**Product: four-axis palletizing robot arm**

**Who needs it and why**
- Packing halls that stack sacks, cases and whole layers onto pallets at the end of a line.
- Lifting by hand is slow and injures people. One arm should serve several pallets around it.

**What it must do**
- Carry 160 kg, gripper included, at a reach of 3,150 mm from the waist axis.
- Handle loads up to 1,200 × 800 mm in plan, centred under the tool face, with the centre of mass up to 300 mm below it.
- Keep the load level within 0.5° in every position.
- At 2.4 m from the waist axis, bring the tool face to any height from 100 to 2,000 mm above the floor.
- Swing through at least 300° and turn the load at least 180° either way.
- Speeds with full load: waist and elbow 90°/s, shoulder 80°/s, load turning 200°/s.
- Hold the load if power fails.
- Keep its position count through a year without power.

**What it must fit**
- Tool face to ISO 9409-1-160-6-M10.
- Bolted to a concrete floor, with a foot no larger than 950 × 950 mm.
- 400 V three-phase supply, 15 kW. The cabinet with drives and safety circuits is supplied separately and plugs in at the base.
- Two 10 mm air lines and a 24-core signal line for the gripper, available on the arm.

**Limits**
- Mass: 1,400 kg at most, without load.
- Protection: IP54, for indoor halls with dust and splashes.

**Volume**
- 120 a year.

**Design reasoning**

**1. What the brief asks of the joints**

I budget the moving masses as 270 kg for the lower arm with the output sides of its two reducers, 90 kg for the forearm with the elbow motor and reducer case, 47 kg for the wrist and 40 kg for the levelling linkage. These are estimates until the first castings are weighed. The hardest static case is full load at full stretch. The hardest case for the linkage is a hard stop with the forearm raised.

**2. Arm lengths that reach 3,150 mm without going straight**

- Near a straight elbow the joints must turn very fast to move the wrist in or out, so I stop the elbow at 150° between the arms.
- With links of 1,300 and 1,275 mm, shoulder and wrist pivot are then 2,487 mm apart.
- The shoulder stands 430 mm ahead of the waist axis and the flange 235 mm ahead of the wrist pivot: 430 + 2,487 + 235 = 3,152 mm.
- The 430 mm also makes room for the waist motor. The round shoulder casting ends 202 mm from the waist axis, and the motor needs 140 mm.

**3. Keeping the load level with rods, not a motor**

- A driven pitch axis would add a motor, brake and reducer at the end of the arm. Two parallelograms in series do the job passively: an upper rod from wrist to elbow plate, and a lower rod from elbow plate to a post on the turret.
- The rods also carry the moment of the 235 mm offset, so the shoulder feels the load only at the wrist pivot.
- The upper crank is 365 mm long. With the forearm 15° above level its lever shrinks to 365 × sin 22° = 137 mm.
- Load and wrist weight give 477 N m about the pivot. A 5 m/s² stop adds 160 × 5 × 0.48 = 384 N m. The rod force is 861 / 0.137 = 6.3 kN; I design for 7 kN.
- Each rod is a 40 mm steel tube with a 20 mm bore. The upper one buckles at about 150 kN.
- Its end threads have pitches of 2 and 1.5 mm, so one turn changes the length by 0.5 mm. That is 0.21° at the shortest lever.

**4. Elbow motor on the elbow**

- A motor at the shoulder would need a third rod. A 300 mm crank swinging 120° has only 150 mm of lever at each end, so 2.7 kN m would become 18 kN in that rod.
- On the elbow, the 80 kg of motor and reducer adds about 1.0 kN m at the shoulder. I accept that.

**5. Torque, joint by joint**

- **Shoulder:** 9.81 × (207 × 2.49 + 90 × 1.42 + 270 × 0.53 + 40 × 1.4) = 8.3 kN m. The 161:1 cycloidal reducer is rated 9 kN m, and the 70 N m motor gives 11.3 kN m before losses. A spring balancer would ease this but adds another moving assembly, so I leave it out for now. The 8% margin rests on estimated masses: if the weighed castings use it up, the shoulder needs the balancer or a larger reducer. Lifting at 80°/s takes 8.3 × 1.4 = 11.6 kW before losses, 5% over the motor's rated power: it needs 8,300 / 161 = 52 N m at 2,147 rpm, where 11 kW gives 49. A full swing lasts about 2 s, and the motor's peak current is 62 A against 26 A rated, but its peak torque at that speed has still to be checked.
- **Elbow:** 2.7 kN m with the forearm level, against a 4.9 kN m reducer and 35 × 161 = 5.6 kN m from the motor.
- **Waist:** about 2,900 kg m² at full reach. Reaching 90°/s in 0.5 s takes 9.1 kN m, within the joint's short-time peak of 12 kN m. The tilting moment is about 12 kN m at rest, and the reducer's own main bearings take 25 kN m, so no separate slewing ring is needed.
- **Flange:** a 1,200 × 800 mm load has 28 kg m². Reaching 200°/s in 0.2 s takes about 485 N m; the joint is rated 600 N m.
- **Brakes:** 100 × 161 = 16.1 kN m holds the shoulder, and 50 × 161 = 8.1 kN m the elbow.

Waist and shoulder share one motor and one reducer size, which halves the large spares.

**6. Waist drive on its axis, cables around it**

A hollow reducer would pass the cables through its middle but push the motor aside and need another gear stage. I put the motor upright on the axis and the reducer on a column inside the drum. The harness lies round the column in two loops that roll as the turret turns. Eight ribs below the loops tie the column to the drum.

**7. Iron near the floor, aluminium at the end**

- The base is cast iron. Turret and lower arm are ductile iron. In the same section, aluminium would bend about 2.4 times as far (169 against 70 GPa).
- The lower arm is a closed box 150 mm deep and about 245 mm across at its narrowest.
- Forearm, wrist housing and elbow plate are A356, because their weight loads the shoulder. The rod post on the turret is A356 too.
- The foot is 830 mm square, with M30 anchors on a 720 mm square.

**8. Cables, air and sealing**

- Plugs enter a steel box behind the base. Power and encoder cables for the waist and shoulder leave through the turret. The rest runs in a 54 mm hose outside the lower arm, slides through a guide on the elbow plate and enters the forearm's cover by a swivel elbow.
- Air and signal outlets sit on that cover.
- The box, the turret hatch and the forearm's cover have foam gaskets squeezed from 3 to 2 mm by spacer rings, as bare metal seats would let splashes through. The box has closed clinch nuts under its covers, so that their screw holes don't lead inside. A wiper seals the drum's rim.
- Two round holes in each flank of the forearm hold its core in the mould. Left open, they would let dust in, and the flanks aren't flat enough to seal a screwed cover. So the holes are bored and closed with pressed-in rubber caps, 80 mm across.
- One 8.5 Ah lithium cell feeds the encoders' turn counters at 0.4 mA: 21,000 hours.

**Making it at 120 a year**

- **Castings:** sand casting, because patterns and cores pay at this volume and give closed hollow shapes. Iron is stress relieved and aluminium heat treated to T6 before machining. Walls are mostly 9 to 16 mm, and two thick pads, one on the turret and one on the forearm, are cored out from inside.
- **Lower arm:** longer than our mill's travel, so its seats are cast close and ground, with relief in the middle of each to keep the ground area small.
- **Pins, shafts, caps, flange:** turned; bearing journals are ground.
- **Rods:** sawn from tube and tapped.
- **Box, covers, plates, gaskets:** laser cut; only the box halves are bent.
- **Input gears:** toothed, case hardened and ground in the bore.
- **Bought:** motors, reducers, bearings, seals, rubber caps, connectors, hose fittings and buffers.

**Assembly and service**

1. Screw the waist reducer into the turret, lower both onto the column and bolt them from below. Add the waist motor.
2. Fit the shoulder reducer, lower arm and shoulder motor.
3. Fit the elbow reducer to the forearm, press the rubber caps into the flanks, bolt forearm and reducer to the lower arm and add the motor.
4. Build the wrist on the bench and join it to the forearm with the pressed shaft.
5. Fit the stub and elbow plate with the upper rod, then the post. Set the post to a gauge, ream and dowel it, then fit the lower rod. Level the flange by turning the rods.
6. Fit stop, box, harness and covers.

Each motor comes out with its input gear and its brake, so the arm could fall. Shoulder and elbow each need a locking pin, sized for the arm with its full load, that goes in first. The cell sits behind its own small door and is changed with the controller on.

**Check against the brief**

| Target | Verdict |
|---|---|
| 160 kg at 3,150 mm | Reach met: 3,152 mm. Load to be confirmed when the castings are weighed: on estimated masses the shoulder is at 92% of its reducer's rating at rest, while starts and stops use its 21 kN m peak |
| Load 1,200 × 800 mm | Met by calculation: about 485 of 600 N m |
| Level within 0.5° | To be tested; adjustable in steps below 0.21°, but the rods can't adjust out unequal cranks, so the crank lengths need a tolerance of their own |
| 100 to 2,000 mm high at 2.4 m | Met: floor level to about 2,270 mm |
| Swing 300°, load ±180° | Met: 330° and ±360° |
| Speeds | To be tested: geared for 100, 90, 100 and 220°/s with the motors below 3,000 rpm, but lifting at full stretch at 80°/s takes 11.6 kW from the 11 kW shoulder motor, a short overload |
| Hold without power | Met by calculation: 16.1 against 8.3 kN m at the shoulder, 8.1 against 2.7 kN m at the elbow; brakes to be tested |
| Count kept for a year | Met: about 29 months |
| Tool face | Met in size: threads, pin hole, centring recess and the outer diameter of 200 mm; the standard's h8 on that diameter isn't in the model yet and must be added |
| Gripper lines | Met: two fittings for 10 mm tube and a 24-pole socket on the forearm's cover |
| Foot 950 mm | Met: 830 mm; the pull on its four M30 anchors in a hard stop is still to be calculated for the hall's concrete |
| Mass 1,400 kg | Met on estimates between 1,080 and 1,240 kg; to be weighed |
| 400 V, 15 kW | To be tested: lifting at full stretch and 90°/s takes 13 kW at the joint, and losses of 13% bring that to 15 kW, so the controller must hold such lifts to 80°/s (11.6 kW) and keep the other joints' peaks out of them |
| IP54 | To be tested: the turret hatch and the forearm's cover have gaskets, and rubber caps close the holes in the forearm's flanks |
| 120 a year | The processes suit it; not shown until the machining and assembly hours for ten arms a month are added up |

**Weak spots**

- Long work at full stretch leaves the shoulder little reserve. This stays open until the motor's heat over such a cycle is worked out.
- At 3.0 m from the waist the tool face rises only to about 1,600 mm.
- The posts beside the base's neck and some turret bosses are thicker than the metal that feeds them. Before release they must be cored out or given chills or feeders of their own, and the first castings need ultrasonic testing there.

**Open points**

- Missed so far: a safe change of the shoulder and elbow motors, as the model that follows lacks the locking pins. Still to be worked out are the pose in which each joint is locked and the bosses that take its pin on both sides. The rim of the shoulder casting is only 20 mm thick, too thin for a pin that carries 8,300 / 0.218 = 38 kN there.
- This holds up the arm's release.

design.py (build123d, millimetres) builds the pieces and their assembly, and ends with product, the parts list, where each made piece names the folder of its shop programs. Its other words: bodies: what moves as one, the first standing still; joins: how the copies of a body hold; joints: a tree, each at 0 in the pose drawn; loops: pins that close a linkage; couples: gears, screws, belts and cables; cables: drawn only; order: each copy with the way it comes from, and how far; show: about six seconds of the product at work; stands: false if it is held, hung or bolted down; mounted: what a wall, door or bench holds; yearly: how many are made in a year; spec: the ratings, loads, sizes and flows of such a product; drives: what moves each axis; tools: tool points with their payload; tolerances: datums, sizes and fits that matter, by piece. Part 1 of 4:

FILE: design.py
"""Four-axis palletizing robot, 160 kg, 3150 mm: driven waist, shoulder, elbow and flange; two parallelograms keep the flange level."""

import math
from dataclasses import dataclass
from functools import cache

from build123d import *


# ---------------------------------------------------------------- tools of the drawing

UP = (Align.CENTER, Align.CENTER, Align.MIN)
DOWN = (Align.CENTER, Align.CENTER, Align.MAX)
PITCH = {3: 0.5, 4: 0.7, 5: 0.8, 6: 1, 8: 1.25, 10: 1.5, 12: 1.75, 16: 2}  # ISO 261 coarse
CLEAR = {3: 3.4, 4: 4.5, 5: 5.5, 6: 6.6, 8: 9, 10: 11, 12: 13.5, 16: 17.5}  # ISO 273 medium
LEAD_IN = 0.5  # chamfer at the mouth of every seat
DRAFT = 1.2
SLOPE = math.tan(math.radians(DRAFT))


def polar(r, angle, about=(0, 0)):
    return about[0] + r * math.cos(math.radians(angle)), about[1] + r * math.sin(math.radians(angle))


def ring(d, count, start=0):
    return tuple(polar(d / 2, start + 360 * k / count) for k in range(count))


def corners(u, v, about=(0, 0)):
    return tuple((about[0] + a * u, about[1] + b * v) for a, b in ((1, 1), (-1, 1), (-1, -1), (1, -1)))


def level(z):
    return Plane.XY.offset(z)


def side(y, at=(0, 0)):
    """The plane at y that faces -y; its axes are x and z."""
    return Plane((at[0], y, at[1]), x_dir=(1, 0, 0), z_dir=(0, -1, 0))


def flip(plane):
    return Plane(plane.origin, x_dir=plane.x_dir, z_dir=-plane.z_dir)


def far(y, at=(0, 0)):
    """The plane at y that faces +y."""
    return flip(side(y, at))


def outline(plane, points):
    """A closed sketch through points (u, v), or (u, v, radius) where the corner is round."""
    with BuildSketch(plane) as sketch:
        Polygon(*[p[:2] for p in points], align=None)
        for u, v, *radius in points:
            if radius:
                fillet(sketch.vertices().sort_by_distance((u, v, 0))[0], radius[0])
    return sketch.sketch


def sector_sketch(plane, r0, r1, start, end):
    with BuildSketch(plane) as sketch:
        Circle(r1)
        Circle(r0, mode=Mode.SUBTRACT)
        Polygon((0, 0), *[polar(2 * r1, a) for a in (start, (start + end) / 2, end)], align=None, mode=Mode.INTERSECT)
    return sketch.sketch


def spin(points, on=Plane.XY, mode=Mode.ADD):
    """Revolves the half section (r, z) about the normal of a plane."""
    revolve(outline(Plane(on.origin, x_dir=on.x_dir, z_dir=-on.y_dir), points), Axis(on.origin, on.z_dir), mode=mode)


def tube(outside, inside, z0, z1):
    return [(inside / 2, z0), (outside / 2, z0), (outside / 2, z1), (inside / 2, z1)]


def seat(face, d, depth):
    """A bore into a face, with its lead-in."""
    spin([(0, 0), (d / 2 + LEAD_IN, 0), (d / 2, -LEAD_IN), (d / 2, -depth), (0, -depth)], face, Mode.SUBTRACT)


def rods(face, spots, d, length, align=UP, mode=Mode.ADD):
    with Locations(*[face.location * Pos(*spot) for spot in spots]):
        Cylinder(d / 2, length, align=align, mode=mode)


def block(x0, x1, y0, y1, z0, z1, mode=Mode.ADD):
    with Locations((x0, y0, z0)):
        Box(x1 - x0, y1 - y0, z1 - z0, align=Align.MIN, mode=mode)


@dataclass(frozen=True)
class Holes:
    """A pattern of holes in a face whose normal points out of the metal. With a pitch they are tapped to their depth."""

    face: Plane
    spots: tuple
    d: float
    depth: float
    pitch: float = 0
    through: bool = False
    reamed: bool = False

    @property
    def core(self):
        return round(self.d - self.pitch + 0.001, 1)

    @property
    def drilled(self):
        return self.depth + (0 if self.through else 3 * self.pitch)

    def places(self, lift=0):
        return [self.face.location * Pos(u, v, lift) for u, v in self.spots]

    def threads(self):
        return [{"male": False, "d": self.d, "pitch": self.pitch, "from": list(a.position), "to": list(b.position)} for a, b in zip(self.places(), self.places(-self.depth))]


def tapped(face, spots, d, depth, through=False, pitch=None):
    return Holes(face, tuple(spots), d, depth, pitch or PITCH[d], through)


def plain(face, spots, d, depth, through=True, reamed=False):
    return Holes(face, tuple(spots), d, depth, 0, through, reamed)


def drill(*patterns):
    for holes in patterns:
        past = 2 * holes.through
        rods(holes.face, holes.spots, holes.d, holes.depth + past, DOWN, Mode.SUBTRACT)
        if holes.drilled > holes.depth:
            rods(holes.face, holes.spots, holes.core, holes.drilled, DOWN, Mode.SUBTRACT)


# ---------------------------------------------------------------- axes and links, as (x, z) in the arm's plane

SHOULDER = (-430, 920)
LOWER_ARM, LOWER_ANGLE = 1300, 42.5
FOREARM, FORE_ANGLE = 1275, 4
WRIST_OUT = 235  # from the wrist's pivot to the flange's axis
FRONT_CRANK = polar(365, 143)  # of the upper parallelogram
REAR_CRANK = polar(565, 20)  # of the lower parallelogram
ELBOW = polar(LOWER_ARM, LOWER_ANGLE, SHOULDER)
PIVOT = polar(-FOREARM, FORE_ANGLE, ELBOW)
ANCHOR = (SHOULDER[0] + REAR_CRANK[0], SHOULDER[1] + REAR_CRANK[1])  # the lower rod's pin on the turret
UPPER_ROD_Y, LOWER_ROD_Y = 195, 440
PAYLOAD = 160

# ---------------------------------------------------------------- drives


@dataclass(frozen=True)
class Motor:
    """A flange servo motor. z = 0 is its flange, the shaft points to +z, the sockets lie toward +x."""

    name: str
    kilos: float
    frame: float
    flange: float
    neck: float  # the round part behind the flange ends here
    length: float
    notch: float  # at each corner, for the screws
    cap: tuple  # the encoder's cap: diameter, length
    spigot: float
    circle: float
    screw: tuple
    shaft: tuple  # diameter, length
    key: tuple  # DIN 6885: width, height, length, depth in the hub
    rotor_d: float


@dataclass(frozen=True)
class Reducer:
    """A two-stage cycloidal reducer. z = 0 is the face of its case's flange, the output lies toward +z. Sizes."""

    name: str
    kilos: float
    gap: float  # from the motor's flange to the case's
    body_d: float
    spigot: float
    flange_d: float
    flange: float
    end: float
    circle: float
    screws: tuple  # count, thread, length
    bore: float
    journal: float
    carrier_d: float
    start: float  # of the carrier
    face: float  # the output
    race: float  # width of a main bearing
    disc: float  # thickness of a cycloid disc
    out_circle: float
    out_screws: tuple  # count, thread, length
    web: float  # of the link that they hold
    dowel: int
    module: float
    spur_teeth: int
    spur: tuple  # from, to
    crank_d: float
    end_screw: tuple  # of the input gear


PINION_TEETH, RING_PINS, CRANKS, THROW = 18, 40, 3, 1.5
MOTOR_SPIGOT, PILOT = 5, 8  # how deep a motor's spigot and a carrier's rim sit in their seats
MAIN_MOTOR = Motor("AC servo motor 11 kW 400 V 26 A, 70 N m, 3000 rpm at most (rated 1500), with 24 V brake 100 N m and absolute encoder", 65, 280, 28, 150, 436, 54, (180, 105), 230, 320, (16, 50), (48, 70), (14, 9, 45, 3.8), 150)
ELBOW_MOTOR = Motor("AC servo motor 5.5 kW 400 V 14 A, 35 N m, 3000 rpm at most (rated 1500), with 24 V brake 50 N m and absolute encoder", 28, 178, 20, 70, 385, 32, (120, 68), 114.3, 200, (12, 40), (42, 113), (12, 8, 45, 3.3), 100)
WRIST_MOTOR = Motor("AC servo motor 2 kW 400 V 6 A, 9.5 N m, 3000 rpm at most (rated 2000), with 24 V brake 12 N m and absolute encoder", 8, 110, 16, 16, 304, 19, (0, 0), 95, 130, (8, 30), (22, 35), (6, 6, 18, 2.8), 58)
MAIN_REDUCER = Reducer("cycloidal reducer 161:1, 9000 N m, main bearings 25 kN m", 102, 160, 350, 40, 410, 45, 95, 380, (24, 12, 70), 326, 270, 300, -35, 105, 28, 22, 240, (16, 16, 60), 30, 12, 2, 72, (-61, -41), 36, (10, 70))
ELBOW_REDUCER = Reducer("cycloidal reducer 161:1, 4900 N m, main bearings 11 kN m", 52, 230, 270, 32, 320, 35, 75, 296, (16, 12, 60), 252, 218, 235, -28, 85, 22, 17, 190, (12, 16, 55), 30, 12, 1.5, 72, (-49, -33), 28, (8, 110))
WRIST_REDUCER = Reducer("cycloidal reducer 81:1, 784 N m, main bearings 2.1 kN m", 15, 33, 190, 8, 240, 22, 91, 216, (10, 8, 40), 150, 124, 136, 40, 104, 11, 8, 76, (9, 10, 35), 18, 8, 1.5, 36, (25, 39), 16, (6, 50))


def ratio(reducer):
    return 1 + RING_PINS * reducer.spur_teeth / PINION_TEETH


def motor_holes(frame, motor):
    d, length = motor.screw
    return tapped(flip(frame), ring(motor.circle, 4, 45), d, length - motor.flange + 2 * PITCH[d])


def case_holes(frame, reducer):
    count, d, length = reducer.screws
    return tapped(frame.offset(reducer.gap), ring(reducer.circle, count, 180 / count), d, length - reducer.flange + 2 * PITCH[d])


def output_spots(reducer):
    count = reducer.out_screws[0]
    return ring(reducer.out_circle, count, 180 / count)


def dowel_spot(reducer):
    return [(-reducer.out_circle / 2, 0)] if reducer.out_screws[0] % 2 == 0 else [polar(reducer.carrier_d / 2 - 12, 180)]


def output_holes(frame, reducer):
    """In the link that a carrier is screwed to: the screws' holes, seen from their heads, and the dowel's."""
    face = frame.offset(reducer.gap + reducer.face)
    return (plain(face.offset(reducer.web), output_spots(reducer), CLEAR[reducer.out_screws[1]], reducer.web),
            plain(flip(face), dowel_spot(reducer), reducer.dowel, 1.25 * reducer.dowel, through=False, reamed=True))


PLUG_D, PLUG_PITCH = 16, 1.5  # grease and drain plugs, DIN 908 M16x1.5
TOOLING_D = 9  # holes by which a casting is screwed to the mill's table; those in the base drain the drum afterwards


def plug_holes(face, spots, wall):
    return tapped(face, spots, PLUG_D, wall, True, PLUG_PITCH)


# ---------------------------------------------------------------- pivots

TAPER_BEARING, CUP_WIDE = (50, 80, 20), 15.5  # ISO 355 32010
EYE_BEARING = (25, 52, 15)  # 6205-2RS
SEAL_LAND, SEAL_WIDE = 60, 8
CAP_SPOTS = ring(112, 4)
PIN_PILOT, PIN_COLLAR, PIN_SCREW = 12, 13, (12, 90)
EYE_OFF = PIN_COLLAR + EYE_BEARING[2]  # from a lug's face to its rod's axis
LUG_R = 36


def pin_holes(face, thick):
    """The seat of a rod pin in a lug, and the thread behind it."""
    pilot = plain(face, [(0, 0)], EYE_BEARING[0], PIN_PILOT + 1, through=False, reamed=True)
    return pilot, tapped(face, [(0, 0)], PIN_SCREW[0], thick or 48, bool(thick))


# ---------------------------------------------------------------- hose clamps and buffers

CLAMP = (160, 70, 55)  # one half: long, wide, high
CLAMP_SPAN, CLAMP_SCREW, HOSE_D = 120, (10, 130), 54
GUIDE_D, GUIDE_FLARE = 58, 10  # the smooth bore of the block on the elbow plate, and the radius of its mouths
BUFFER = (36, 20, 10, 16)  # diameter, height, thread and length of its stud


def clamp_holes(face, depth=24, through=False):
    return tapped(face, [(-CLAMP_SPAN / 2, 0), (CLAMP_SPAN / 2, 0)], CLAMP_SCREW[0], depth, through)


def buffer_hole(face):
    return tapped(face, [(0, 0)], BUFFER[2], BUFFER[3] + 3)


# ================================================================ base

FOOT, FOOT_R, FOOT_PARTING = 830, 35, 20
FOOT_PLATE, FOOT_TOP = (9, 38), 46  # the plate between the corner pads; the pads' top
SOLE_FROM, PAD_FROM = 185, 275  # where the lower and upper corner pads begin
FLOOR_BOLTS, FLOOR_BOLT_D, FLOOR_SPOT = corners(360, 360), 33, (50, 1.5)  # M30
FLOOR_PINS = corners(385, 315) + corners(315, 385)
DRUM_R, DRUM_TOP, DRUM_WALL = 412.5, 488, 10
DRUM_TOP_R = DRUM_R - (DRUM_TOP - FOOT_PLATE[1]) * SLOPE
STRIP_WIDE, STRIP_TOP = 70, 412
NECK_END, NECK_WINDOW, BOX_HALF, BOX_TOP = 418, (184, 270), 167, 436
BOX_MIDDLE = (BOX_TOP + FOOT_PARTING) / 2
STOP_FACE, STOP_LEDGE, STOP_HALF = -436, 430, 35
WAIST = Plane((0, 0, 640), x_dir=(0, -1, 0), z_dir=(0, 0, -1))  # the waist motor's flange
WAIST_OUTPUT = WAIST.offset(MAIN_REDUCER.gap + MAIN_REDUCER.face)
COLUMN_TOP = WAIST_OUTPUT.origin.Z + PILOT  # the column in the drum carries the waist reducer
COLUMN_UNDER = WAIST_OUTPUT.origin.Z - MAIN_REDUCER.web
DRUM_RIBS, RIB_THICK, RIB_TOP = 8, 10, (165, 120)  # they carry the column to the drum, under the harness; their top at the column and at the drum
GATE_FLAT, GATE_WIDE = far(FOOT / 2 - 0.8, (300, 0)), 74  # where the gate is milled off

NECK_FACE = Plane((NECK_END, 0, BOX_MIDDLE), x_dir=(0, 1, 0), z_dir=(1, 0, 0))
DRAIN_WAY = Plane((200, -30, 110), x_dir=(0, 1, 0), z_dir=(1, 0, 0))  # the waist's drain tube leaves the column here
STOP_SEAT = Plane((STOP_FACE, 0, 460), x_dir=(0, -1, 0), z_dir=(-1, 0, 0))

BASE_TOOLING = plain(level(FOOT_PARTING), ring(660, DRUM_RIBS), TOOLING_D, FOOT_PARTING - FOOT_PLATE[0])
BASE_BOLTS, BASE_DOWEL = output_holes(WAIST, MAIN_REDUCER)
BASE_DRAIN = plug_holes(BASE_BOLTS.face, [(0, 0)], MAIN_REDUCER.web)
BASE_PINS = plain(level(FOOT_TOP), FLOOR_PINS, 16, FOOT_TOP, reamed=True)
BASE_EARTH = (-80, -150)
NECK_HOLES = tapped(NECK_FACE, corners(112, 150) + ((112, 0), (-112, 0), BASE_EARTH), 8, 16)
STOP_HOLES = tapped(STOP_SEAT, [(-17, 0), (17, 0)], 12, 22)


def drum_neck():
    """It blends into the drum and carries the connector box."""
    with BuildPart() as neck:
        half = BOX_HALF + (BOX_TOP - FOOT_PARTING) * SLOPE / 2
        plan = [(315, -half - 66), (380, -half, 45), (NECK_END + 30, -half), (NECK_END + 30, half), (380, half, 45), (315, half + 66)]
        extrude(outline(level(FOOT_PARTING), plan), amount=BOX_TOP - FOOT_PARTING, taper=DRAFT)
        fillet(neck.faces().sort_by(Axis.Z)[-1].edges(), 9)
        block(NECK_END, NECK_END + 40, -FOOT, FOOT, 0, DRUM_TOP, Mode.SUBTRACT)
    return neck.part


@cache
def base_skin():
    with BuildPart() as base:
        spin([(0, FOOT_PARTING), (DRUM_R + 60, FOOT_PARTING), (DRUM_R + 60, FOOT_PLATE[1]), (DRUM_R, FOOT_PLATE[1], 22), (DRUM_TOP_R, DRUM_TOP), (0, DRUM_TOP)])
        block(-FOOT, FOOT, -FOOT, FOOT, FOOT_PARTING, FOOT_PLATE[1])
        with BuildSketch(level(FOOT_PARTING)):
            with Locations(*corners(PAD_FROM + 100, PAD_FROM + 100)):
                RectangleRounded(200, 200, 25)
        extrude(amount=FOOT_TOP - FOOT_PARTING, taper=8)
        strip = [(-STRIP_WIDE / 2 - 8, FOOT_PARTING), (STRIP_WIDE / 2 + 8, FOOT_PARTING), (STRIP_WIDE / 2, STRIP_TOP, 22), (-STRIP_WIDE / 2, STRIP_TOP, 22)]
        extrude(outline(Plane.XZ, strip), amount=FOOT, both=True)
        extrude(outline(Plane.YZ, strip), amount=-FOOT)
        with BuildSketch(level(FOOT_PARTING)):
            RectangleRounded(FOOT, FOOT, FOOT_R)
        extrude(amount=DRUM_TOP, taper=DRAFT, mode=Mode.INTERSECT)
        with BuildSketch(level(FOOT_PARTING)):
            RectangleRounded(FOOT, FOOT, FOOT_R)
        extrude(amount=-FOOT_PARTING, taper=2)
        relief = [(-SOLE_FROM - 3, 0), (SOLE_FROM + 3, 0), (SOLE_FROM, FOOT_PLATE[0]), (-SOLE_FROM, FOOT_PLATE[0])]
        for plane in (Plane.XZ, Plane.YZ):
            extrude(outline(plane, relief), amount=FOOT, both=True, mode=Mode.SUBTRACT)
        spin(tube(2 * DRUM_R - 20, 0, 0, FOOT_PLATE[0]), mode=Mode.SUBTRACT)
        rods(level(FOOT_TOP), FLOOR_BOLTS, *FLOOR_SPOT, DOWN, Mode.SUBTRACT)
        add(drum_neck())
        # lug for the waist's stop
        lug = [(-395, 375), (STOP_FACE - 12, STOP_LEDGE - 14), (STOP_FACE - 12, STOP_LEDGE), (STOP_FACE, STOP_LEDGE), (STOP_FACE, DRUM_TOP), (-395, DRUM_TOP)]
        extrude(outline(Plane.XZ, lug), amount=STOP_HALF + 3, both=True)
    return base.part


@cache
def base_room():
    """The ring-shaped room in which the harness swings, and its way to the box."""
    with BuildPart() as room:
        spin([(262, FOOT_PARTING, 12), (DRUM_R - DRUM_WALL, FOOT_PARTING, 10), (DRUM_TOP_R - DRUM_WALL, DRUM_TOP), (DRUM_TOP_R - DRUM_WALL, DRUM_TOP + 5), (0, DRUM_TOP + 5),
              (0, COLUMN_TOP), (170, COLUMN_TOP, 4), (172, 250, 100)])
        for k in range(DRUM_RIBS):
            rib = [(180, 0), (DRUM_R, 0), (DRUM_R, RIB_TOP[1]), (180, RIB_TOP[0])]
            extrude(outline(Plane.XZ.rotated((0, 0, 360 * (k + 0.5) / DRUM_RIBS)), rib), amount=RIB_THICK / 2, both=True, mode=Mode.SUBTRACT)
        with BuildSketch(NECK_FACE.offset(5)):
            RectangleRounded(*NECK_WINDOW, 18)
        extrude(amount=-50)
        rods(DRAIN_WAY, [(0, 0)], 30, 44)
    return room.part


@cache
def column_room():
    with BuildPart() as room:
        spin([(0, -5), (254, -5), (254, FOOT_PLATE[0]), (160, 247, 100), (158, COLUMN_UNDER, 10), (0, COLUMN_UNDER)])
    return room.part


def make_base():
    with BuildPart() as base:
        add(base_skin())
        add([base_room(), column_room()], mode=Mode.SUBTRACT)
        seat(level(COLUMN_TOP), MAIN_REDUCER.carrier_d, PILOT)
        rods(level(FOOT_TOP), FLOOR_BOLTS, FLOOR_BOLT_D, FOOT_TOP, DOWN, Mode.SUBTRACT)
        with BuildSketch(Plane(GATE_FLAT.offset(10).origin)):
            SlotCenterToCenter(GATE_WIDE, 20)
        extrude(amount=FOOT_TOP, mode=Mode.SUBTRACT)
        drill(BASE_TOOLING, BASE_BOLTS, BASE_DOWEL, BASE_DRAIN, BASE_PINS, NECK_HOLES, STOP_HOLES)
    return base.part


# ================================================================ turret

DISC_R, DISC_LIP, DISC_UNDER, DISC_TOP, DISC_WEB = 420, 386, 493, 528, 12
HUB_UNDER = WAIST.origin.Z - MAIN_REDUCER.gap
SKIRT_R, SKIRT_WALL, SKIRT_TOP, DECK = 252, 11, 825, 562
SKIRT_SLOPE = [(-165, SKIRT_TOP), (30, 645, 500), (215, DECK + 2)]
MOTOR_PAD = MAIN_MOTOR.frame + 12
CHEEK_R, CHEEK_NEAR, CHEEK_FAR, CHEEK_FLOOR, CHEEK_WALL = 228, -50, 170, -24, 16
SHOULDER_DRIVE = Plane((SHOULDER[0], CHEEK_NEAR, SHOULDER[1]), x_dir=(0, 0, -1), z_dir=(0, 1, 0))  # the shoulder motor's flange
CHEEK_POCKET = MAIN_REDUCER.flange_d + 6
LEDGE_R, LEDGE_FROM, LEDGE_TO, LEDGE_Y = 280, 212, 343, 105  # the ledge's ends carry the shoulder's buffers
BUFFER_R = 255
LEG = [(-545, 735), (-385, 615, 70), (-362, DISC_TOP - 5), (-232, DISC_TOP - 5), (-232, 830)]
LEG_HOLLOW = [(-346, 505), (-248, 505), (-248, 778, 8), (-335, 708, 150), (-458, 689, 3), (-372, 624, 70)]
DOG_R, DOG_END, DOG_HALF, DOG_TOP = 480, 478, 28, 540
NEAR_WAY, FAR_WAY, WAY_D = (-265, -152), (-150, 285), 63  # the harness comes up through the disc here
HATCH_WINDOW = (286, 364, -24, 24)
POST_PAD = Plane((ANCHOR[0], 320, DISC_TOP + 4))
POST_FOOT, POST_PAD_THICK, POST_SPOTS = (140, 112), 44, ((-48, -36), (48, -36), (-48, 6), (48, 6))
POST_DOWEL, POST_DOWEL_DEEP, POST_DOWEL_SPOTS = (10, 50), 20, ((-24, -15), (24, -15))  # the post is set to a gauge, then reamed with the turret and pinned
TURRET_CLAMP = Plane((-228, -250, DISC_TOP))
CHEEK_BOSSES, DISC_BOSSES = ((0, 168), (0, -168)), ((-38, -285), (185, -305))
ZERO_FACE = Plane((-404, 66, 566), x_dir=(0, -1, 0), z_dir=(-1, 0, 0))
ZERO_HOLLOW, ZERO_WALL = (28, 20, 6), 17  # the zero mark's boss is cored out from inside the leg, up to this wall behind its face


def lug_face(centre, r, y, angle, way, slope=0):
    """The radial face of a lug; it looks toward rising (1) or falling (-1) angles."""
    (x, z), (u, v) = polar(r, angle, centre), polar(1, angle + 90 * way)
    return Plane((x, y, z), x_dir=(-slope * u, 1, -slope * v), z_dir=(u, slope, v))


WAIST_MOTOR_HOLES, WAIST_CASE_HOLES = motor_holes(WAIST, MAIN_MOTOR), case_holes(WAIST, MAIN_REDUCER)
SHOULDER_MOTOR_HOLES, SHOULDER_CASE_HOLES = motor_holes(SHOULDER_DRIVE, MAIN_MOTOR), case_holes(SHOULDER_DRIVE, MAIN_REDUCER)
CHEEK_PLUGS = plug_holes(side(CHEEK_FLOOR - 12, SHOULDER), CHEEK_BOSSES, CHEEK_WALL + 12)
DISC_PLUGS = plug_holes(level(DISC_TOP + 6), DISC_BOSSES, DISC_WEB + 6)
WAIST_FILL = plug_holes(Plane((MOTOR_PAD / 2 + 4, 0, 596), x_dir=(0, 1, 0), z_dir=(1, 0, 0)), [(0, 0)], 26)
HATCH_HOLES = tapped(level(DISC_TOP), [polar(r, a) for r, a in ((274, 36), (274, 0), (274, -36), (378, 26), (378, 0), (378, -26))], 8, 15)
POST_HOLES = tapped(POST_PAD, POST_SPOTS, 16, 28)
PAD_DOWELS = plain(POST_PAD, POST_DOWEL_SPOTS, POST_DOWEL[0], POST_DOWEL_DEEP + 4, through=False, reamed=True)
TURRET_CLAMP_HOLES = clamp_holes(TURRET_CLAMP)
LEDGE_HOLES = [buffer_hole(lug_face(SHOULDER, BUFFER_R, (LEDGE_Y + CHEEK_FAR) / 2, *end)) for end in ((LEDGE_FROM, -1), (LEDGE_TO, 1))]
ZERO_HOLES = tapped(ZERO_FACE, [(-14, 0), (14, 0)], 4, 10)
WITNESS_HOLES = [plain(Plane((x + SHOULDER[0], CHEEK_FAR - 9, z + SHOULDER[1]), x_dir=(0, 1, 0), z_dir=(x, 0, z)), [(0, 0)], 10, 5, through=False) for x, z in (polar(CHEEK_R, a) for a in (128, 180))]


@cache
def turret_skin():
    top = WAIST.origin.Z
    with BuildPart() as turret:
        # the skirt that wraps round the waist motor and braces the cheek
        spin([(0, DISC_TOP - 5), (SKIRT_R, DISC_TOP - 5), (SKIRT_R - 7, SKIRT_TOP), (SKIRT_R - SKIRT_WALL - 6, SKIRT_TOP), (SKIRT_R - SKIRT_WALL - 11.5, DECK, 8), (0, DECK)])
        extrude(outline(Plane.XZ, [*SKIRT_SLOPE, (SKIRT_R + 10, DECK + 2), (SKIRT_R + 10, SKIRT_TOP + 10), (SKIRT_SLOPE[0][0], SKIRT_TOP + 10)]), amount=SKIRT_R + 10, both=True, mode=Mode.SUBTRACT)
        spin([(0, HUB_UNDER), (DISC_LIP - 1, HUB_UNDER), (DISC_LIP, DISC_UNDER), (DISC_R, DISC_UNDER), (DISC_R - 1, DISC_TOP, 3), (SKIRT_R + 9, DISC_TOP), (SKIRT_R - 3, DISC_TOP + 12), (0, DISC_TOP + 12)])
        with BuildSketch(level(DECK - 2)):
            RectangleRounded(MOTOR_PAD + 5, MOTOR_PAD + 5, 34)
        extrude(amount=top - DECK + 2, taper=1.8)
        extrude(outline(WAIST_FILL.face, [(-24, -36), (24, -36), (20, 20, 14), (-20, 20, 14)]), amount=-10)
        extrude(outline(level(DISC_UNDER), [(DISC_R - 25, -DOG_HALF), (DOG_R, -DOG_HALF, 6), (DOG_R, DOG_HALF, 6), (DISC_R - 25, DOG_HALF)]), amount=DOG_TOP - DISC_UNDER, taper=DRAFT)
        for x, y in DISC_BOSSES:
            spin([(0, 0), (30, 0), (24, 6), (0, 6)], Plane((x, y, DISC_TOP)))
        with BuildSketch(POST_PAD):
            RectangleRounded(*POST_FOOT, 10)
        extrude(amount=-8)
        # leg, gusset, cheek and ledge
        extrude(outline(side(CHEEK_NEAR + 8), LEG), amount=CHEEK_NEAR - CHEEK_FAR + 14)
        fillet(turret.edges().filter_by(lambda e: abs(e.center().Y - CHEEK_NEAR - 8) < 0.01 and e.center().X < -370 and DISC_TOP + 1 < e.center().Z < 700), 14)
        loft([outline(level(z), corners(half, long, (-326, -30 - long))) for z, half, long in ((DISC_TOP - 5, 12, 96), (711, 8, 0.5))])
        with BuildSketch(ZERO_FACE):
            RectangleRounded(52, 44, 6)
        extrude(amount=-45)
        deep, floor = CHEEK_FAR - CHEEK_NEAR, CHEEK_FLOOR - CHEEK_NEAR
        spin([(0, 0), (CHEEK_R, 0, 5), (CHEEK_R, deep), (0, deep)], SHOULDER_DRIVE)
        extrude(sector_sketch(side(CHEEK_FAR, SHOULDER), CHEEK_R - 10, LEDGE_R, LEDGE_FROM, LEDGE_TO), amount=CHEEK_FAR - LEDGE_Y)
        spin([(0, 0), (CHEEK_R - 12, 0), (CHEEK_R - 20, floor, 8), (0, floor)], SHOULDER_DRIVE, Mode.SUBTRACT)
        with BuildSketch(SHOULDER_DRIVE):
            RectangleRounded(MOTOR_PAD, MOTOR_PAD, 34)
        extrude(amount=floor)
        rods(CHEEK_PLUGS.face, CHEEK_BOSSES, 48, 14, DOWN)
    return turret.part


@cache
def waist_room():
    """Under the disc, in the leg, and round the waist's input gear."""
    top, web = WAIST.origin.Z, DISC_TOP - DISC_WEB
    with BuildPart() as room:
        spin([(214, HUB_UNDER - 5), (374, HUB_UNDER - 5), (374, DISC_UNDER + 10), (DISC_R - 13, DISC_UNDER + 10, 5), (DISC_R - 13, web, 5), (218, web, 8)])
        with BuildSketch(POST_PAD):
            RectangleRounded(POST_FOOT[0] + 10, POST_FOOT[1] + 10, 10)
        extrude(amount=-POST_PAD_THICK, mode=Mode.SUBTRACT)
        rods(TURRET_CLAMP, TURRET_CLAMP_HOLES.spots, 40, 36, DOWN, Mode.SUBTRACT)
        rods(HATCH_HOLES.face, HATCH_HOLES.spots, 22, 27, DOWN, Mode.SUBTRACT)
        extrude(outline(side(CHEEK_NEAR + 21), LEG_HOLLOW), amount=CHEEK_NEAR - CHEEK_FAR + 40)
        with BuildSketch(ZERO_FACE.offset(-ZERO_WALL)):
            RectangleRounded(*ZERO_HOLLOW)
        extrude(amount=-40, taper=-2)
        with BuildSketch(level(web - 5)):
            add(sector_sketch(Plane.XY, *HATCH_WINDOW))
            with Locations(NEAR_WAY, FAR_WAY):
                Circle(WAY_D / 2)
        extrude(amount=DISC_WEB + 10)
        spin([(0, HUB_UNDER - 5), (171, HUB_UNDER - 5), (171, HUB_UNDER + 41), (204, HUB_UNDER + 41, 10), (204, DECK - 14, 10), (132, DECK - 14, 8), (132, top - 24, 5), (111, top - 16), (111, top + 5), (0, top + 5)])
    return room.part


@cache
def shoulder_room():
    inner, case = CHEEK_FLOOR + CHEEK_WALL - CHEEK_NEAR, MAIN_REDUCER.gap
    with BuildPart() as room:
        spin([(0, -5), (111, -5), (111, inner), (CHEEK_R - 13, inner, 12), (CHEEK_R - 13, case - 41, 12), (171, case - 41), (171, case + 5), (0, case + 5)], SHOULDER_DRIVE)
    return room.part


def drive_seats(frame, motor, reducer):
    seat(flip(frame), motor.spigot, MOTOR_SPIGOT + 2)
    seat(frame.offset(reducer.gap), reducer.body_d, reducer.spigot + 2)


def make_turret():
    with BuildPart() as turret:
        add(turret_skin())
        add([waist_room(), shoulder_room()], mode=Mode.SUBTRACT)
        block(DOG_END, DOG_R, -DOG_HALF, DOG_HALF, DISC_UNDER, DOG_TOP, Mode.SUBTRACT)
        rods(far(CHEEK_FAR, SHOULDER), [(0, 0)], CHEEK_POCKET, CHEEK_FAR - CHEEK_NEAR - MAIN_REDUCER.gap, DOWN, Mode.SUBTRACT)
        for frame in (WAIST, SHOULDER_DRIVE):
            drive_seats(frame, MAIN_MOTOR, MAIN_REDUCER)
        drill(WAIST_MOTOR_HOLES, WAIST_CASE_HOLES, SHOULDER_MOTOR_HOLES, SHOULDER_CASE_HOLES, CHEEK_PLUGS, DISC_PLUGS, WAIST_FILL)
        drill(HATCH_HOLES, POST_HOLES, PAD_DOWELS, TURRET_CLAMP_HOLES, ZERO_HOLES, *LEDGE_HOLES, *WITNESS_HOLES)
    return turret.part


# ================================================================ lower arm: x runs from the shoulder to the elbow

ARM_NEAR, ARM_PARTING, ARM_FAR, ARM_WALL = 195, 219, 345, 10
ARM_FLANKS = {1: [(560, 124, 1500), (1090, 116, 500)], -1: [(560, 144, 1500), (1090, 126, 500)]}  # front and rear: x, half width, radius of the hollow
ARM_HEAD_R, ARM_RING_R, ARM_RING_Y = 162, 165, 156
ARM_PANEL = [(190, 78), (540, 8, 700), (1160, 22), (1160, -42), (600, -52, 700), (185, -118)]  # the shallow recess in the near face
PANEL_DEEP, ELBOW_MOTOR_Y = 4, -125
ARM_SHOULDER = Plane((0, CHEEK_NEAR, 0), x_dir=(1, 0, 0), z_dir=(0, 1, 0))
ARM_ELBOW = Plane((LOWER_ARM, ELBOW_MOTOR_Y, 0), x_dir=(1, 0, 0), z_dir=(0, 1, 0))
SHOULDER_BOLTS, SHOULDER_DOWEL = output_holes(ARM_SHOULDER, MAIN_REDUCER)
ELBOW_BOLTS, ELBOW_DOWEL = output_holes(ARM_ELBOW, ELBOW_REDUCER)
SHOULDER_WEB, ELBOW_WEB = SHOULDER_BOLTS.face.origin.Y, ELBOW_BOLTS.face.origin.Y
ARM_HUBS = [(SHOULDER_BOLTS, MAIN_REDUCER), (ELBOW_BOLTS, ELBOW_REDUCER)]
ARM_RELIEF = {MAIN_REDUCER: 97, ELBOW_REDUCER: 78}  # only the land round it is ground, as the arm is too long for the mill
SHOULDER_DRAIN = plug_holes(SHOULDER_BOLTS.face, [(0, 0)], MAIN_REDUCER.web)
STUB_HOLES = tapped(ELBOW_BOLTS.face, ring(120, 6), 10, 20)
STUB_PILOT = (50, 8)
STOP_LUGS = [(29, 6), (-50.5, -28)]  # angle of the face that meets a buffer, and of the lug's tail
STOP_RIB, STOP_RIB_TOP = 18, 265  # a curved rib inside the arm backs both lugs from flank to flank
ELBOW_LEDGE, ELBOW_BUFFER_R, ELBOW_BUFFER_Y = (150, 220, 204), 185, 134  # the ledge's ends meet the forearm's buffers: their angles, and its radius
LEDGE_WALL, LEDGE_END = 14, 10  # it is hollow between its ends, which are this many degrees thick
ARM_CLAMPS = [Plane((x, ARM_FAR, 15), x_dir=(0, 0, 1), z_dir=(0, 1, 0)) for x in (450, 985)]
ARM_CLAMP_HOLES = [clamp_holes(face) for face in ARM_CLAMPS]


def mouth(bolts, reducer):
    """Where a carrier enters its seat."""
    return flip(bolts.face.offset(-reducer.web - PILOT))


def tangent(centre, r, point, way):
    """Where a line from the point touches the circle."""
    toward = math.atan2(point[1] - centre[1], point[0] - centre[0])
    return polar(r, math.degrees(toward + way * math.acos(r / math.dist(centre, point[:2]))), centre)


def arm_outline(y, inset=0):
    """Two hubs joined by hollow flanks that leave them on a tangent."""
    with BuildSketch(side(y)) as sketch:
        with BuildLine():
            flanks = []
            for sign, flank in ARM_FLANKS.items():
                points = [tangent((0, 0), CHEEK_R, flank[0], 1), *flank, tangent((LOWER_ARM, 0), ARM_HEAD_R, flank[1], -1)]
                flanks.append(FilletPolyline(*[(p[0], sign * p[1]) for p in points], radius=[p[2] for p in flank]))
            for end, tip in enumerate((-CHEEK_R, LOWER_ARM + ARM_HEAD_R)):
                front, rear = (flank.vertices().sort_by(Axis.X)[-end] for flank in flanks)
                ThreePointArc(front, (tip, 0), rear)
        make_face()
        if inset:
            offset(amount=-inset)
    return sketch.sketch


@cache
def lower_arm_skin():
    with BuildPart() as arm:
        extrude(arm_outline(ARM_PARTING), amount=ARM_PARTING - ARM_FAR, taper=DRAFT)
        fillet(arm.faces().sort_by(Axis.Y)[-1].edges(), 20)
        extrude(arm_outline(ARM_PARTING), amount=ARM_PARTING - ARM_NEAR, taper=3)
        fillet(arm.faces().sort_by(Axis.Y)[0].edges(), 12)
        extrude(outline(side(ARM_NEAR), ARM_PANEL), amount=-PANEL_DEEP, taper=20, mode=Mode.SUBTRACT)
        spin([(0, CHEEK_FAR + 4), (CHEEK_R - 3, CHEEK_FAR + 4), (CHEEK_R - 2, ARM_PARTING - 2), (0, ARM_PARTING - 2)], far(0))
        start, end, r = ELBOW_LEDGE
        with BuildSketch(side(ARM_PARTING, (LOWER_ARM, 0))):
            add(sector_sketch(Plane.XY, ARM_RING_R - 3, r, start, end))
            add(sector_sketch(Plane.XY, ARM_RING_R - 10, r - LEDGE_WALL, start + LEDGE_END, end - LEDGE_END), mode=Mode.SUBTRACT)
        extrude(amount=ARM_PARTING - ELBOW_BUFFER_Y + BUFFER[0] / 2, taper=DRAFT)
        spin([(0, ARM_RING_Y), (ARM_RING_R - 0.4, ARM_RING_Y), (ARM_RING_R + 0.7, ARM_PARTING), (ARM_HEAD_R - 8, ARM_PARTING + 22), (0, ARM_PARTING + 22)], far(0, (LOWER_ARM, 0)))
        for face, tail in STOP_LUGS:
            lug = [polar(CHEEK_R + 5, face), polar(LEDGE_R + 4, face) + (6,), polar(LEDGE_R + 2, face + math.copysign(5, tail - face)) + (10,), polar(CHEEK_R + 12, tail) + (4,), polar(CHEEK_R + 5, (face + tail) / 2)]
            extrude(outline(side(ARM_PARTING), lug), amount=ARM_PARTING - LEDGE_Y - 12, taper=DRAFT)
        for bolts, reducer in ARM_HUBS:
            spin([(0, 0), (reducer.body_d / 2 + 5, 0, 3), (reducer.body_d / 2 + 7, 40), (0, 40)], mouth(bolts, reducer), Mode.SUBTRACT)
            spin([(0, -PILOT - 2.5), (ARM_RELIEF[reducer] - 0.5, -PILOT - 2.5), (ARM_RELIEF[reducer], 1), (0, 1)], mouth(bolts, reducer), Mode.SUBTRACT)
    return arm.part


@cache
def lower_arm_room():
    """The hollow, open through a pocket in the far side of each hub"""
    with BuildPart() as room:
        floor = ARM_NEAR + PANEL_DEEP + ARM_WALL
        extrude(arm_outline(floor, ARM_WALL + 1), amount=floor - ARM_FAR + ARM_WALL)
        fillet(room.faces().sort_by(Axis.Y)[-1].edges(), 9)
        rods(far(SHOULDER_WEB), [(0, 0)], 2 * 192, 60, DOWN, Mode.SUBTRACT)
        rods(far(ELBOW_WEB), [(LOWER_ARM, 0)], 2 * ARM_HEAD_R + 10, 60, DOWN, Mode.SUBTRACT)
        spin(tube(2 * BUFFER_R + STOP_RIB, 2 * BUFFER_R - STOP_RIB, ARM_NEAR, STOP_RIB_TOP), far(0), Mode.SUBTRACT)
        for holes in ARM_CLAMP_HOLES:
            rods(holes.face, holes.spots, 32, 36, DOWN, Mode.SUBTRACT)
        with BuildSketch(side(ARM_FAR + 5)):
            Circle(182)
            add(outline(Plane.XY, [polar(182, 66), (270, 80, 45), (270, -80, 45), polar(182, -66)]))
            with Locations((LOWER_ARM, 0)):
                Circle(136)
        extrude(amount=ARM_WALL + 20)
    return room.part


def make_lower_arm():
    with BuildPart() as arm:
        add(lower_arm_skin())
        add(lower_arm_room(), mode=Mode.SUBTRACT)
        for bolts, reducer in ARM_HUBS:
            seat(mouth(bolts, reducer), reducer.carrier_d, PILOT)
        seat(ELBOW_BOLTS.face, STUB_PILOT[0], STUB_PILOT[1] + 1)
        drill(SHOULDER_BOLTS, SHOULDER_DOWEL, SHOULDER_DRAIN, ELBOW_BOLTS, ELBOW_DOWEL, STUB_HOLES, *ARM_CLAMP_HOLES)
    return arm.part


# ================================================================ forearm: the origin is the elbow, the wrist lies toward -x

FORE_WALL = 9
# x, bottom, top, lower and upper edge of the flat flank, near and far half width
FORE_ROWS = [(-1280, -72, 72, -22, 24, 66, 66), (-1165, -46, 124, 8, 58, 70, 70), (-1050, -16, 162, 38, 90, 74, 74), (-935, 14, 194, 65, 118, 79, 79),
             (-820, 39, 226, 89, 151, 84, 84), (-705, 56, 251, 107, 179, 89, 89), (-590, 62, 265, 118, 199, 93, 93), (-475, 56, 269, 119, 212, 97, 96),
             (-360, 34, 264, 107, 216, 102, 98), (-245, -16, 246, 62, 210, 108, 99), (-130, -94, 220, -20, 186, 115, 100), (-15, -150, 186, -92, 142, 120, 100), (100, -100, 112, -60, 70, 118, 98)]
BARREL_R, BARREL_NEAR, BARREL_FLOOR, BARREL_INNER = 160, -130, -112, -88
ELBOW_DRIVE = Plane((0, ELBOW_MOTOR_Y, 0), x_dir=(-1, 0, 0), z_dir=(0, 1, 0))  # the elbow motor's flange
BARREL_FAR = ELBOW_MOTOR_Y + ELBOW_REDUCER.gap
NOSE_R, NOSE_HALF, NOSE_HOLLOW = 78, 80, (56, 42)  # the hollow: radius and half length
CORE_CAP, CORE_FACE, CORE_BOSS = (80, 10), 96, 104  # caps close the holes that hold the core: diameter and width; how far from the middle they sit; the boss round each
CORE_SEATS = [plane(y, at) for plane, y in ((side, -CORE_FACE), (far, CORE_FACE)) for at in ((-245, 140), (-375, 158))]
OUTLET = [(-1245, 60), (-1251, 122, 5), (-1172, 154, 14), (-1128, 90)]  # the wrist's cables leave the nose here
OUTLET_HALF, OUTLET_FACE = 48, Plane((-1249, 0, 102), x_dir=(0, 1, 0), z_dir=(-1, 0, 0))
COVER_FACE = Plane((-235, 0, 250), x_dir=(math.cos(math.radians(10)), 0, -math.sin(math.radians(10))), z_dir=(math.sin(math.radians(10)), 0, math.cos(math.radians(10))))
COVER, COVER_WINDOW = (340, 116), (300, 66)
FORE_PADS = [((-1119, 32), 77), ((-514, 163), 101)]  # place and height of the pads for the user's fittings
PAD_HOLLOW, PAD_WALL = (32, 72, 6), 16  # the front pad is cored out from inside the arm, up to this wall behind its face
BARREL_BOSSES = ((0, 114), (0, -114))
FORE_LUGS = [(171, 1), (19, -1)]  # they carry the elbow's buffers: the face's angle, and the way that it looks
CABLE_WAY, BUSH_D = (-122, 30), 28  # to the elbow motor

NOSE_FACES = side(-NOSE_HALF, (-FOREARM, 0)), far(NOSE_HALF, (-FOREARM, 0))
ELBOW_MOTOR_HOLES, ELBOW_CASE_HOLES = motor_holes(ELBOW_DRIVE, ELBOW_MOTOR), case_holes(ELBOW_DRIVE, ELBOW_REDUCER)
BARREL_PLUGS = plug_holes(side(BARREL_FLOOR - 6), BARREL_BOSSES, BARREL_INNER - BARREL_FLOOR + 6)
COVER_HOLES = tapped(COVER_FACE, corners(156, 46) + ((0, 46), (0, -46)), 6, 12)
PAD_HOLES = [tapped(side(-high, at), [(0, 28), (0, -28)], 8, 8) for at, high in FORE_PADS]
FORE_LUG_HOLES = [buffer_hole(lug_face((0, 0), ELBOW_BUFFER_R, ELBOW_BUFFER_Y, *lug, SLOPE)) for lug in FORE_LUGS]
BARREL_WAY = plain(side(BARREL_FLOOR), [CABLE_WAY], BUSH_D, BARREL_INNER - BARREL_FLOOR)
OUTLET_WAY = plain(OUTLET_FACE.offset(2), [(0, 0)], BUSH_D, 16)


def fore_section(x, bottom, top, low, high, near, away, inset=0):
    """Flat flanks under a crowned back and belly, which meet at the parting with draft."""
    bottom, top, near, away, low, high = bottom + inset * 1.1, top - inset * 1.1, near - inset, away - inset, low + inset / 3, high - inset / 3
    with BuildSketch(Plane.YZ.offset(x)) as sketch:
        with BuildLine():
            for y in (-near, away):
                Line((y, low), (y, high))
                for z, crown in ((high, top), (low, bottom)):
                    Bezier((y, z), (0.8 * y, z + 0.55 * (crown - z)), (0.5 * y, z + 0.96 * (crown - z)), (0, crown))
        make_face()
    return sketch.sketch


@cache
def forearm_skin():
    with BuildPart() as arm:
        loft([fore_section(*row) for row in FORE_ROWS])
        spin([(0, BARREL_NEAR), (BARREL_R - 1, BARREL_NEAR, 5), (BARREL_R + 2.5, 0), (BARREL_R, BARREL_FAR), (0, BARREL_FAR)], far(0))
        spin([(0, BARREL_NEAR), (BARREL_R - 11, BARREL_NEAR), (BARREL_R - 16, BARREL_FLOOR, 3), (0, BARREL_FLOOR)], far(0), Mode.SUBTRACT)
        with BuildSketch(side(BARREL_FLOOR)):
            RectangleRounded(ELBOW_MOTOR.frame + 8, ELBOW_MOTOR.frame + 8, 22)
        extrude(amount=BARREL_FLOOR - ELBOW_MOTOR_Y, taper=5)
        rods(BARREL_PLUGS.face, BARREL_BOSSES, 32, 8, DOWN)
        spin([(0, -NOSE_HALF), (NOSE_R - 2, -NOSE_HALF), (NOSE_R, 0), (NOSE_R - 2, NOSE_HALF), (0, NOSE_HALF)], far(0, (-FOREARM, 0)))
        extrude(outline(Plane.XZ, OUTLET), amount=OUTLET_HALF, both=True, taper=DRAFT)
        for angle, way in FORE_LUGS:
            face, tip = way * SLOPE * ELBOW_BUFFER_Y, ELBOW_LEDGE[2] + 3
            lug = [(BARREL_R - 10, face), (tip, face, 5), (tip, face - way * 40, 12), (BARREL_R - 10, face - way * 46)]
            extrude(outline(side(0).rotated((0, -angle, 0)), lug), amount=-ELBOW_BUFFER_Y - BUFFER[0] / 2, taper=DRAFT)
        rods(far(BARREL_FAR), [(0, 0)], 2 * ARM_RING_R, 60, mode=Mode.SUBTRACT)
        with BuildSketch(COVER_FACE):
            RectangleRounded(*COVER, 14)
        extrude(amount=-42)
        for at, high in FORE_PADS:
            with BuildSketch(side(-45, at)):
                RectangleRounded(54, 94, 10)
            extrude(amount=high - 45, taper=2)
    return arm.part


@cache
def forearm_room():
    with BuildPart() as room:
        loft([fore_section(*row, inset=FORE_WALL) for row in FORE_ROWS[:-1]])
        rods(far(-150), [(0, 0)], 2 * BARREL_R - 4, 300, mode=Mode.SUBTRACT)
        block(-60, 50, -150, 150, -200, 300, Mode.SUBTRACT)
        rods(far(-150), [(-FOREARM, 0)], 2 * NOSE_R - 16, 300, mode=Mode.SUBTRACT)
        block(-180, -108, BARREL_INNER + 2, 4, CABLE_WAY[1] - 18, CABLE_WAY[1] + 34)
        with BuildSketch(side(6)):
            Circle(147)
            Rectangle(2 * 103, 2 * BARREL_R, mode=Mode.SUBTRACT)
            split(bisect_by=Plane.YZ, keep=Keep.BOTTOM)
        extrude(amount=6 - BARREL_INNER)
        extrude(outline(Plane.XZ, [(-1236, 82), (-1239, 118, 3), (-1176, 141, 6), (-1150, 95), (-1190, 60)]), amount=OUTLET_HALF - 18, both=True)
        at, high = FORE_PADS[0]
        with BuildSketch(side(PAD_WALL - high, at)):
            RectangleRounded(*PAD_HOLLOW)
        extrude(amount=-25, taper=-2)
        for face in CORE_SEATS:
            rods(face.offset(-13), [(0, 0)], CORE_BOSS, 50, mode=Mode.SUBTRACT)
            rods(face.offset(-20), [(0, 0)], CORE_CAP[0] - 8, 60)
        with BuildSketch(COVER_FACE.offset(5)):
            RectangleRounded(*COVER_WINDOW, 16)
        extrude(amount=-50)
    return room.part


@cache
def elbow_room():
    """The grease room round the elbow's input gear; a flat leaves a way for the motor's cables."""
    with BuildPart() as room:
        spin([(0, BARREL_NEAR - 5), (53, BARREL_NEAR - 5), (53, BARREL_INNER), (144, BARREL_INNER, 10), (144, 60, 10), (131, 66), (131, BARREL_FAR + 5), (0, BARREL_FAR + 5)], far(0))
        block(-160, -92, BARREL_INNER - 1, 18, -150, 150, Mode.SUBTRACT)
    return room.part


@cache
def nose_room():
    r, half = NOSE_HOLLOW
    with BuildPart() as room:
        bore = TAPER_BEARING[0] / 2
        spin([(0, -half - 6), (bore - 2, -half - 6), (bore + 2, -half), (r, -half, 15), (r, half, 15), (bore + 2, half), (bore - 2, half + 6), (0, half + 6)], far(0, (-FOREARM, 0)))
    return room.part


def make_forearm():
    with BuildPart() as arm:
        add(forearm_skin())
        for room in (forearm_room(), elbow_room(), nose_room()):
            add(room, mode=Mode.SUBTRACT)
        drive_seats(ELBOW_DRIVE, ELBOW_MOTOR, ELBOW_REDUCER)
        for face in NOSE_FACES:
            seat(face, TAPER_BEARING[0], NOSE_HALF)
        for face in CORE_SEATS:
            rods(face, [(0, 0)], CORE_CAP[0] + 4, 25, mode=Mode.SUBTRACT)
            seat(face, CORE_CAP[0], CORE_CAP[1] + 4)
        drill(ELBOW_MOTOR_HOLES, ELBOW_CASE_HOLES, BARREL_PLUGS, COVER_HOLES, *PAD_HOLES, *FORE_LUG_HOLES, BARREL_WAY, OUTLET_WAY)
    return arm.part


# ================================================================ wrist: the origin is its pivot

FORK_INNER, FORK_OUTER, FORK_ARM = 85, 132, 120
WRIST_DRIVE = Plane((-WRIST_OUT, 0, -5), x_dir=(0, -1, 0), z_dir=(0, 0, -1))  # the wrist motor's flange
BOWL_FLOOR = WRIST_DRIVE.origin.Z
BOWL_UNDER = BOWL_FLOOR - WRIST_REDUCER.gap
BOWL_R, BOWL_WALL, BOWL_TOP = (121, 139), 12, 235
BOWL_RIM = [(-160, BOWL_FLOOR + 1), (-75, BOWL_FLOOR + 1, 110), (48, 88, 160), (100, BOWL_TOP + 5)]  # y, z: low on the near side, high at the lug
BOWL_BACK = [(-268, 250), (-150, 112, 120), (-20, 100, 60), (40, 50)]  # x, z: the far cheek falls from the lug to the pivot
CLIP_FACE = Plane((-128, -103, 50))
WRIST_LUG, WRIST_LUG_THICK = far(UPPER_ROD_Y - EYE_OFF, FRONT_CRANK), 62
LUG_RIB = [(-280, 238), (-300, 200), (-214, 128, 8), (-196, 146, 8)]  # it backs the lug on the far side
WRIST_PAD = side(-131, (-226, -22))

WRIST_MOTOR_HOLES, WRIST_CASE_HOLES = motor_holes(WRIST_DRIVE, WRIST_MOTOR), case_holes(WRIST_DRIVE, WRIST_REDUCER)
WRIST_CAP_HOLES = [tapped(face, CAP_SPOTS, 8, 18) for face in (side(-FORK_OUTER), far(FORK_OUTER))]
WRIST_PIN_HOLES = pin_holes(WRIST_LUG, 0)
WRIST_PAD_HOLES = tapped(WRIST_PAD, [(-16, 0), (16, 0)], 8, 8)
CLIP_HOLES = tapped(CLIP_FACE, [(-32, 0), (32, 0)], 6, 15)
WRIST_PLUGS = tapped(level(BOWL_FLOOR), [(-WRIST_OUT - 72, 0), (-WRIST_OUT + 72, 0)], PLUG_D, WRIST_REDUCER.gap - WRIST_REDUCER.spigot - 2, True, PLUG_PITCH)

@cache
def wrist_skin():
    axis = Plane((-WRIST_OUT, 0, 0))
    with BuildPart() as wrist:
        spin([(0, BOWL_UNDER), (BOWL_R[0], BOWL_UNDER), (BOWL_R[1], 70, 150), (BOWL_R[1], BOWL_TOP), (0, BOWL_TOP)], axis)
        extrude(outline(Plane.YZ, [*BOWL_RIM, (-160, BOWL_TOP + 5)]), amount=-2 * WRIST_OUT, mode=Mode.SUBTRACT)
        extrude(outline(Plane.XZ, [*BOWL_BACK[:2], BOWL_BACK[2][:2], (-20, 250)]), amount=160, both=True, mode=Mode.SUBTRACT)
        extrude(outline(Plane.XZ, [(-385, 70), (-325, 250), (-385, 250)]), amount=160, both=True, mode=Mode.SUBTRACT)
        block(-165, 0, -FORK_INNER, FORK_INNER, 8, BOWL_TOP, Mode.SUBTRACT)
        cheek = [(-296, 60), (-298, 232), *[(x - 3, z - 3, *r) for x, z, *r in BOWL_BACK], (0, -NOSE_R + 4), (-50, -70, 40), (-125, BOWL_UNDER + 3, 40), (-190, BOWL_UNDER + 3)]
        extrude(outline(side(FORK_INNER), cheek), amount=FORK_INNER - FORK_ARM, taper=2)
        spin([(0, BOWL_FLOOR), (BOWL_R[0] - 6, BOWL_FLOOR, 8), (BOWL_R[1] - BOWL_WALL, 70, 150), (BOWL_R[1] - BOWL_WALL, 260), (0, 260)], axis, Mode.SUBTRACT)
        extrude(outline(side(FORK_INNER - 10), [(-225, 25, 14), (-120, 25, 14), (-225, 140, 14)]), amount=-80, mode=Mode.SUBTRACT)
        arm = [(-225, BOWL_FLOOR - 5), (-190, 8, 40), (-176, CLIP_FACE.origin.Z + 1, 4), (0, CLIP_FACE.origin.Z + 1), (0, BOWL_UNDER + 3), (-190, BOWL_UNDER + 3)]
        extrude(outline(side(-FORK_INNER), arm), amount=FORK_ARM - FORK_INNER, taper=2)
        block(-178, -84, -FORK_ARM - 5, -FORK_INNER, CLIP_FACE.origin.Z - 0.5, 60, Mode.SUBTRACT)
        for face in (Plane.XZ, far(0)):
            spin([(0, FORK_INNER), (NOSE_R, FORK_INNER), (NOSE_R - 2, FORK_OUTER, 3), (0, FORK_OUTER)], face)
        spin([(0, -WRIST_LUG_THICK), (LUG_R, -WRIST_LUG_THICK, 3), (LUG_R - 3, 0, 3), (0, 0)], WRIST_LUG)
        extrude(outline(side(FORK_ARM - 2), LUG_RIB), amount=FORK_ARM - WRIST_LUG.origin.Y + 12, taper=6)
        with BuildSketch(WRIST_PAD.offset(-16)):
            RectangleRounded(62, 29, 8)
        extrude(amount=16, taper=2)
    return wrist.part


def make_wrist():
    with BuildPart() as wrist:
        add(wrist_skin())
        drive_seats(WRIST_DRIVE, WRIST_MOTOR, WRIST_REDUCER)
        rods(WRIST_DRIVE, [(0, 0)], WRIST_MOTOR.spigot - 8, WRIST_REDUCER.gap, mode=Mode.SUBTRACT)
        for holes in WRIST_CAP_HOLES:
            seat(holes.face, TAPER_BEARING[1], FORK_OUTER - FORK_INNER)
        drill(WRIST_MOTOR_HOLES, WRIST_CASE_HOLES, *WRIST_CAP_HOLES, *WRIST_PIN_HOLES, WRIST_PAD_HOLES, CLIP_HOLES, WRIST_PLUGS)
    return wrist.part


# ================================================================ elbow plate (its origin is the elbow) and the lower rod's post

PLATE_NEAR, PLATE_PARTING, PLATE_FAR = 352, 379, 406  # it is deep, as the upper rod pulls 184 beside its middle
PLATE_HUB_R, PLATE_HUB = 74, (350, 435)
PLATE_SHOULDER, PLATE_SHOULDER_D = (385, 405), 72  # a bearing's cup stands on each side of it
PLATE_OUTLINE = [(-305, 248), (-150, 212, 300), (130, 212, 300), (320, 203, 600), (531, 222), (540, 165), (230, 105, 600), (45, -40), (-50, -35), (-150, 115, 400), (-305, 192)]
PLATE_WINDOWS = [[(-205, 184, 8), (-35, 172, 14), (-35, 95, 14), (-85, 105, 20)], [(20, 172, 14), (300, 168, 6), (160, 128, 150), (55, 78, 14), (20, 95, 10)]]
PLATE_CLAMP = Plane((-15, 386, 218))
FRONT_LUG, REAR_LUG = side(UPPER_ROD_Y + EYE_OFF, FRONT_CRANK), far(LOWER_ROD_Y - EYE_OFF, REAR_CRANK)
REAR_LUG_THICK, FRONT_LUG_THICK, FRONT_LUG_END = REAR_LUG.origin.Y - PLATE_NEAR + 2, 46, PLATE_FAR + 4
FRONT_HOLLOW = FRONT_LUG_END - FRONT_LUG.origin.Y - FRONT_LUG_THICK
PLATE_CAP_HOLES = tapped(far(PLATE_HUB[1]), CAP_SPOTS, 8, 18)
PLATE_SEATS = [(PLATE_CAP_HOLES.face, PLATE_HUB[1] - PLATE_SHOULDER[1]), (side(PLATE_HUB[0]), PLATE_SHOULDER[0] - PLATE_HUB[0])]
FRONT_PIN_HOLES, REAR_PIN_HOLES = pin_holes(FRONT_LUG, FRONT_LUG_THICK), pin_holes(REAR_LUG, REAR_LUG_THICK)
PLATE_CLAMP_HOLES = clamp_holes(PLATE_CLAMP)
PLATE_TOOLING = plain(far(PLATE_FAR), [(-8, -150), (-235, -208), (-95, -72), (120, -52), (400, -182)], TOOLING_D, PLATE_FAR - PLATE_NEAR)


def boss(at, r, y0, y1, parting):
    """A round boss along y that is widest at the parting."""
    slope = math.tan(math.radians(1.5))
    spin([(0, y0), (r - slope * (parting - y0), y0, 2), (r, parting), (r - slope * (y1 - parting), y1, 2), (0, y1)], far(0, at))


@cache
def elbow_plate_skin():
    with BuildPart() as plate:
        with BuildSketch(side(PLATE_PARTING)):
            add(outline(Plane.XY, PLATE_OUTLINE))
            for window in PLATE_WINDOWS:
                add(outline(Plane.XY, window), mode=Mode.SUBTRACT)
        extrude(amount=PLATE_PARTING - PLATE_NEAR, both=True, taper=3)
        boss((0, 0), PLATE_HUB_R, *PLATE_HUB, PLATE_PARTING)
        boss(FRONT_CRANK, LUG_R + 2, FRONT_LUG.origin.Y, FRONT_LUG_END, PLATE_PARTING)
        spin([(0, PLATE_NEAR - 55), (LUG_R - 1, PLATE_NEAR - 55), (LUG_R + 8, PLATE_NEAR), (LUG_R + 9, PLATE_PARTING), (LUG_R + 8, FRONT_LUG_END, 3), (0, FRONT_LUG_END)], far(0, FRONT_CRANK))
        spin([(0, 0), (LUG_R - 7, 0), (LUG_R - 11, -FRONT_HOLLOW, 8), (0, -FRONT_HOLLOW)], far(FRONT_LUG_END, FRONT_CRANK), Mode.SUBTRACT)
        boss(REAR_CRANK, LUG_R, REAR_LUG.origin.Y - REAR_LUG_THICK, REAR_LUG.origin.Y, PLATE_PARTING)
        x, top = PLATE_CLAMP.origin.X, PLATE_CLAMP.origin.Z
        extrude(outline(side(PLATE_PARTING), [(x - 86, top - 36, 6), (x + 86, top - 36, 6), (x + 86, top + 3), (x - 86, top + 3)]), amount=32, both=True, taper=2)
        block(x - 90, x + 90, PLATE_PARTING - 40, PLATE_PARTING + 40, top, top + 10, Mode.SUBTRACT)
    return plate.part
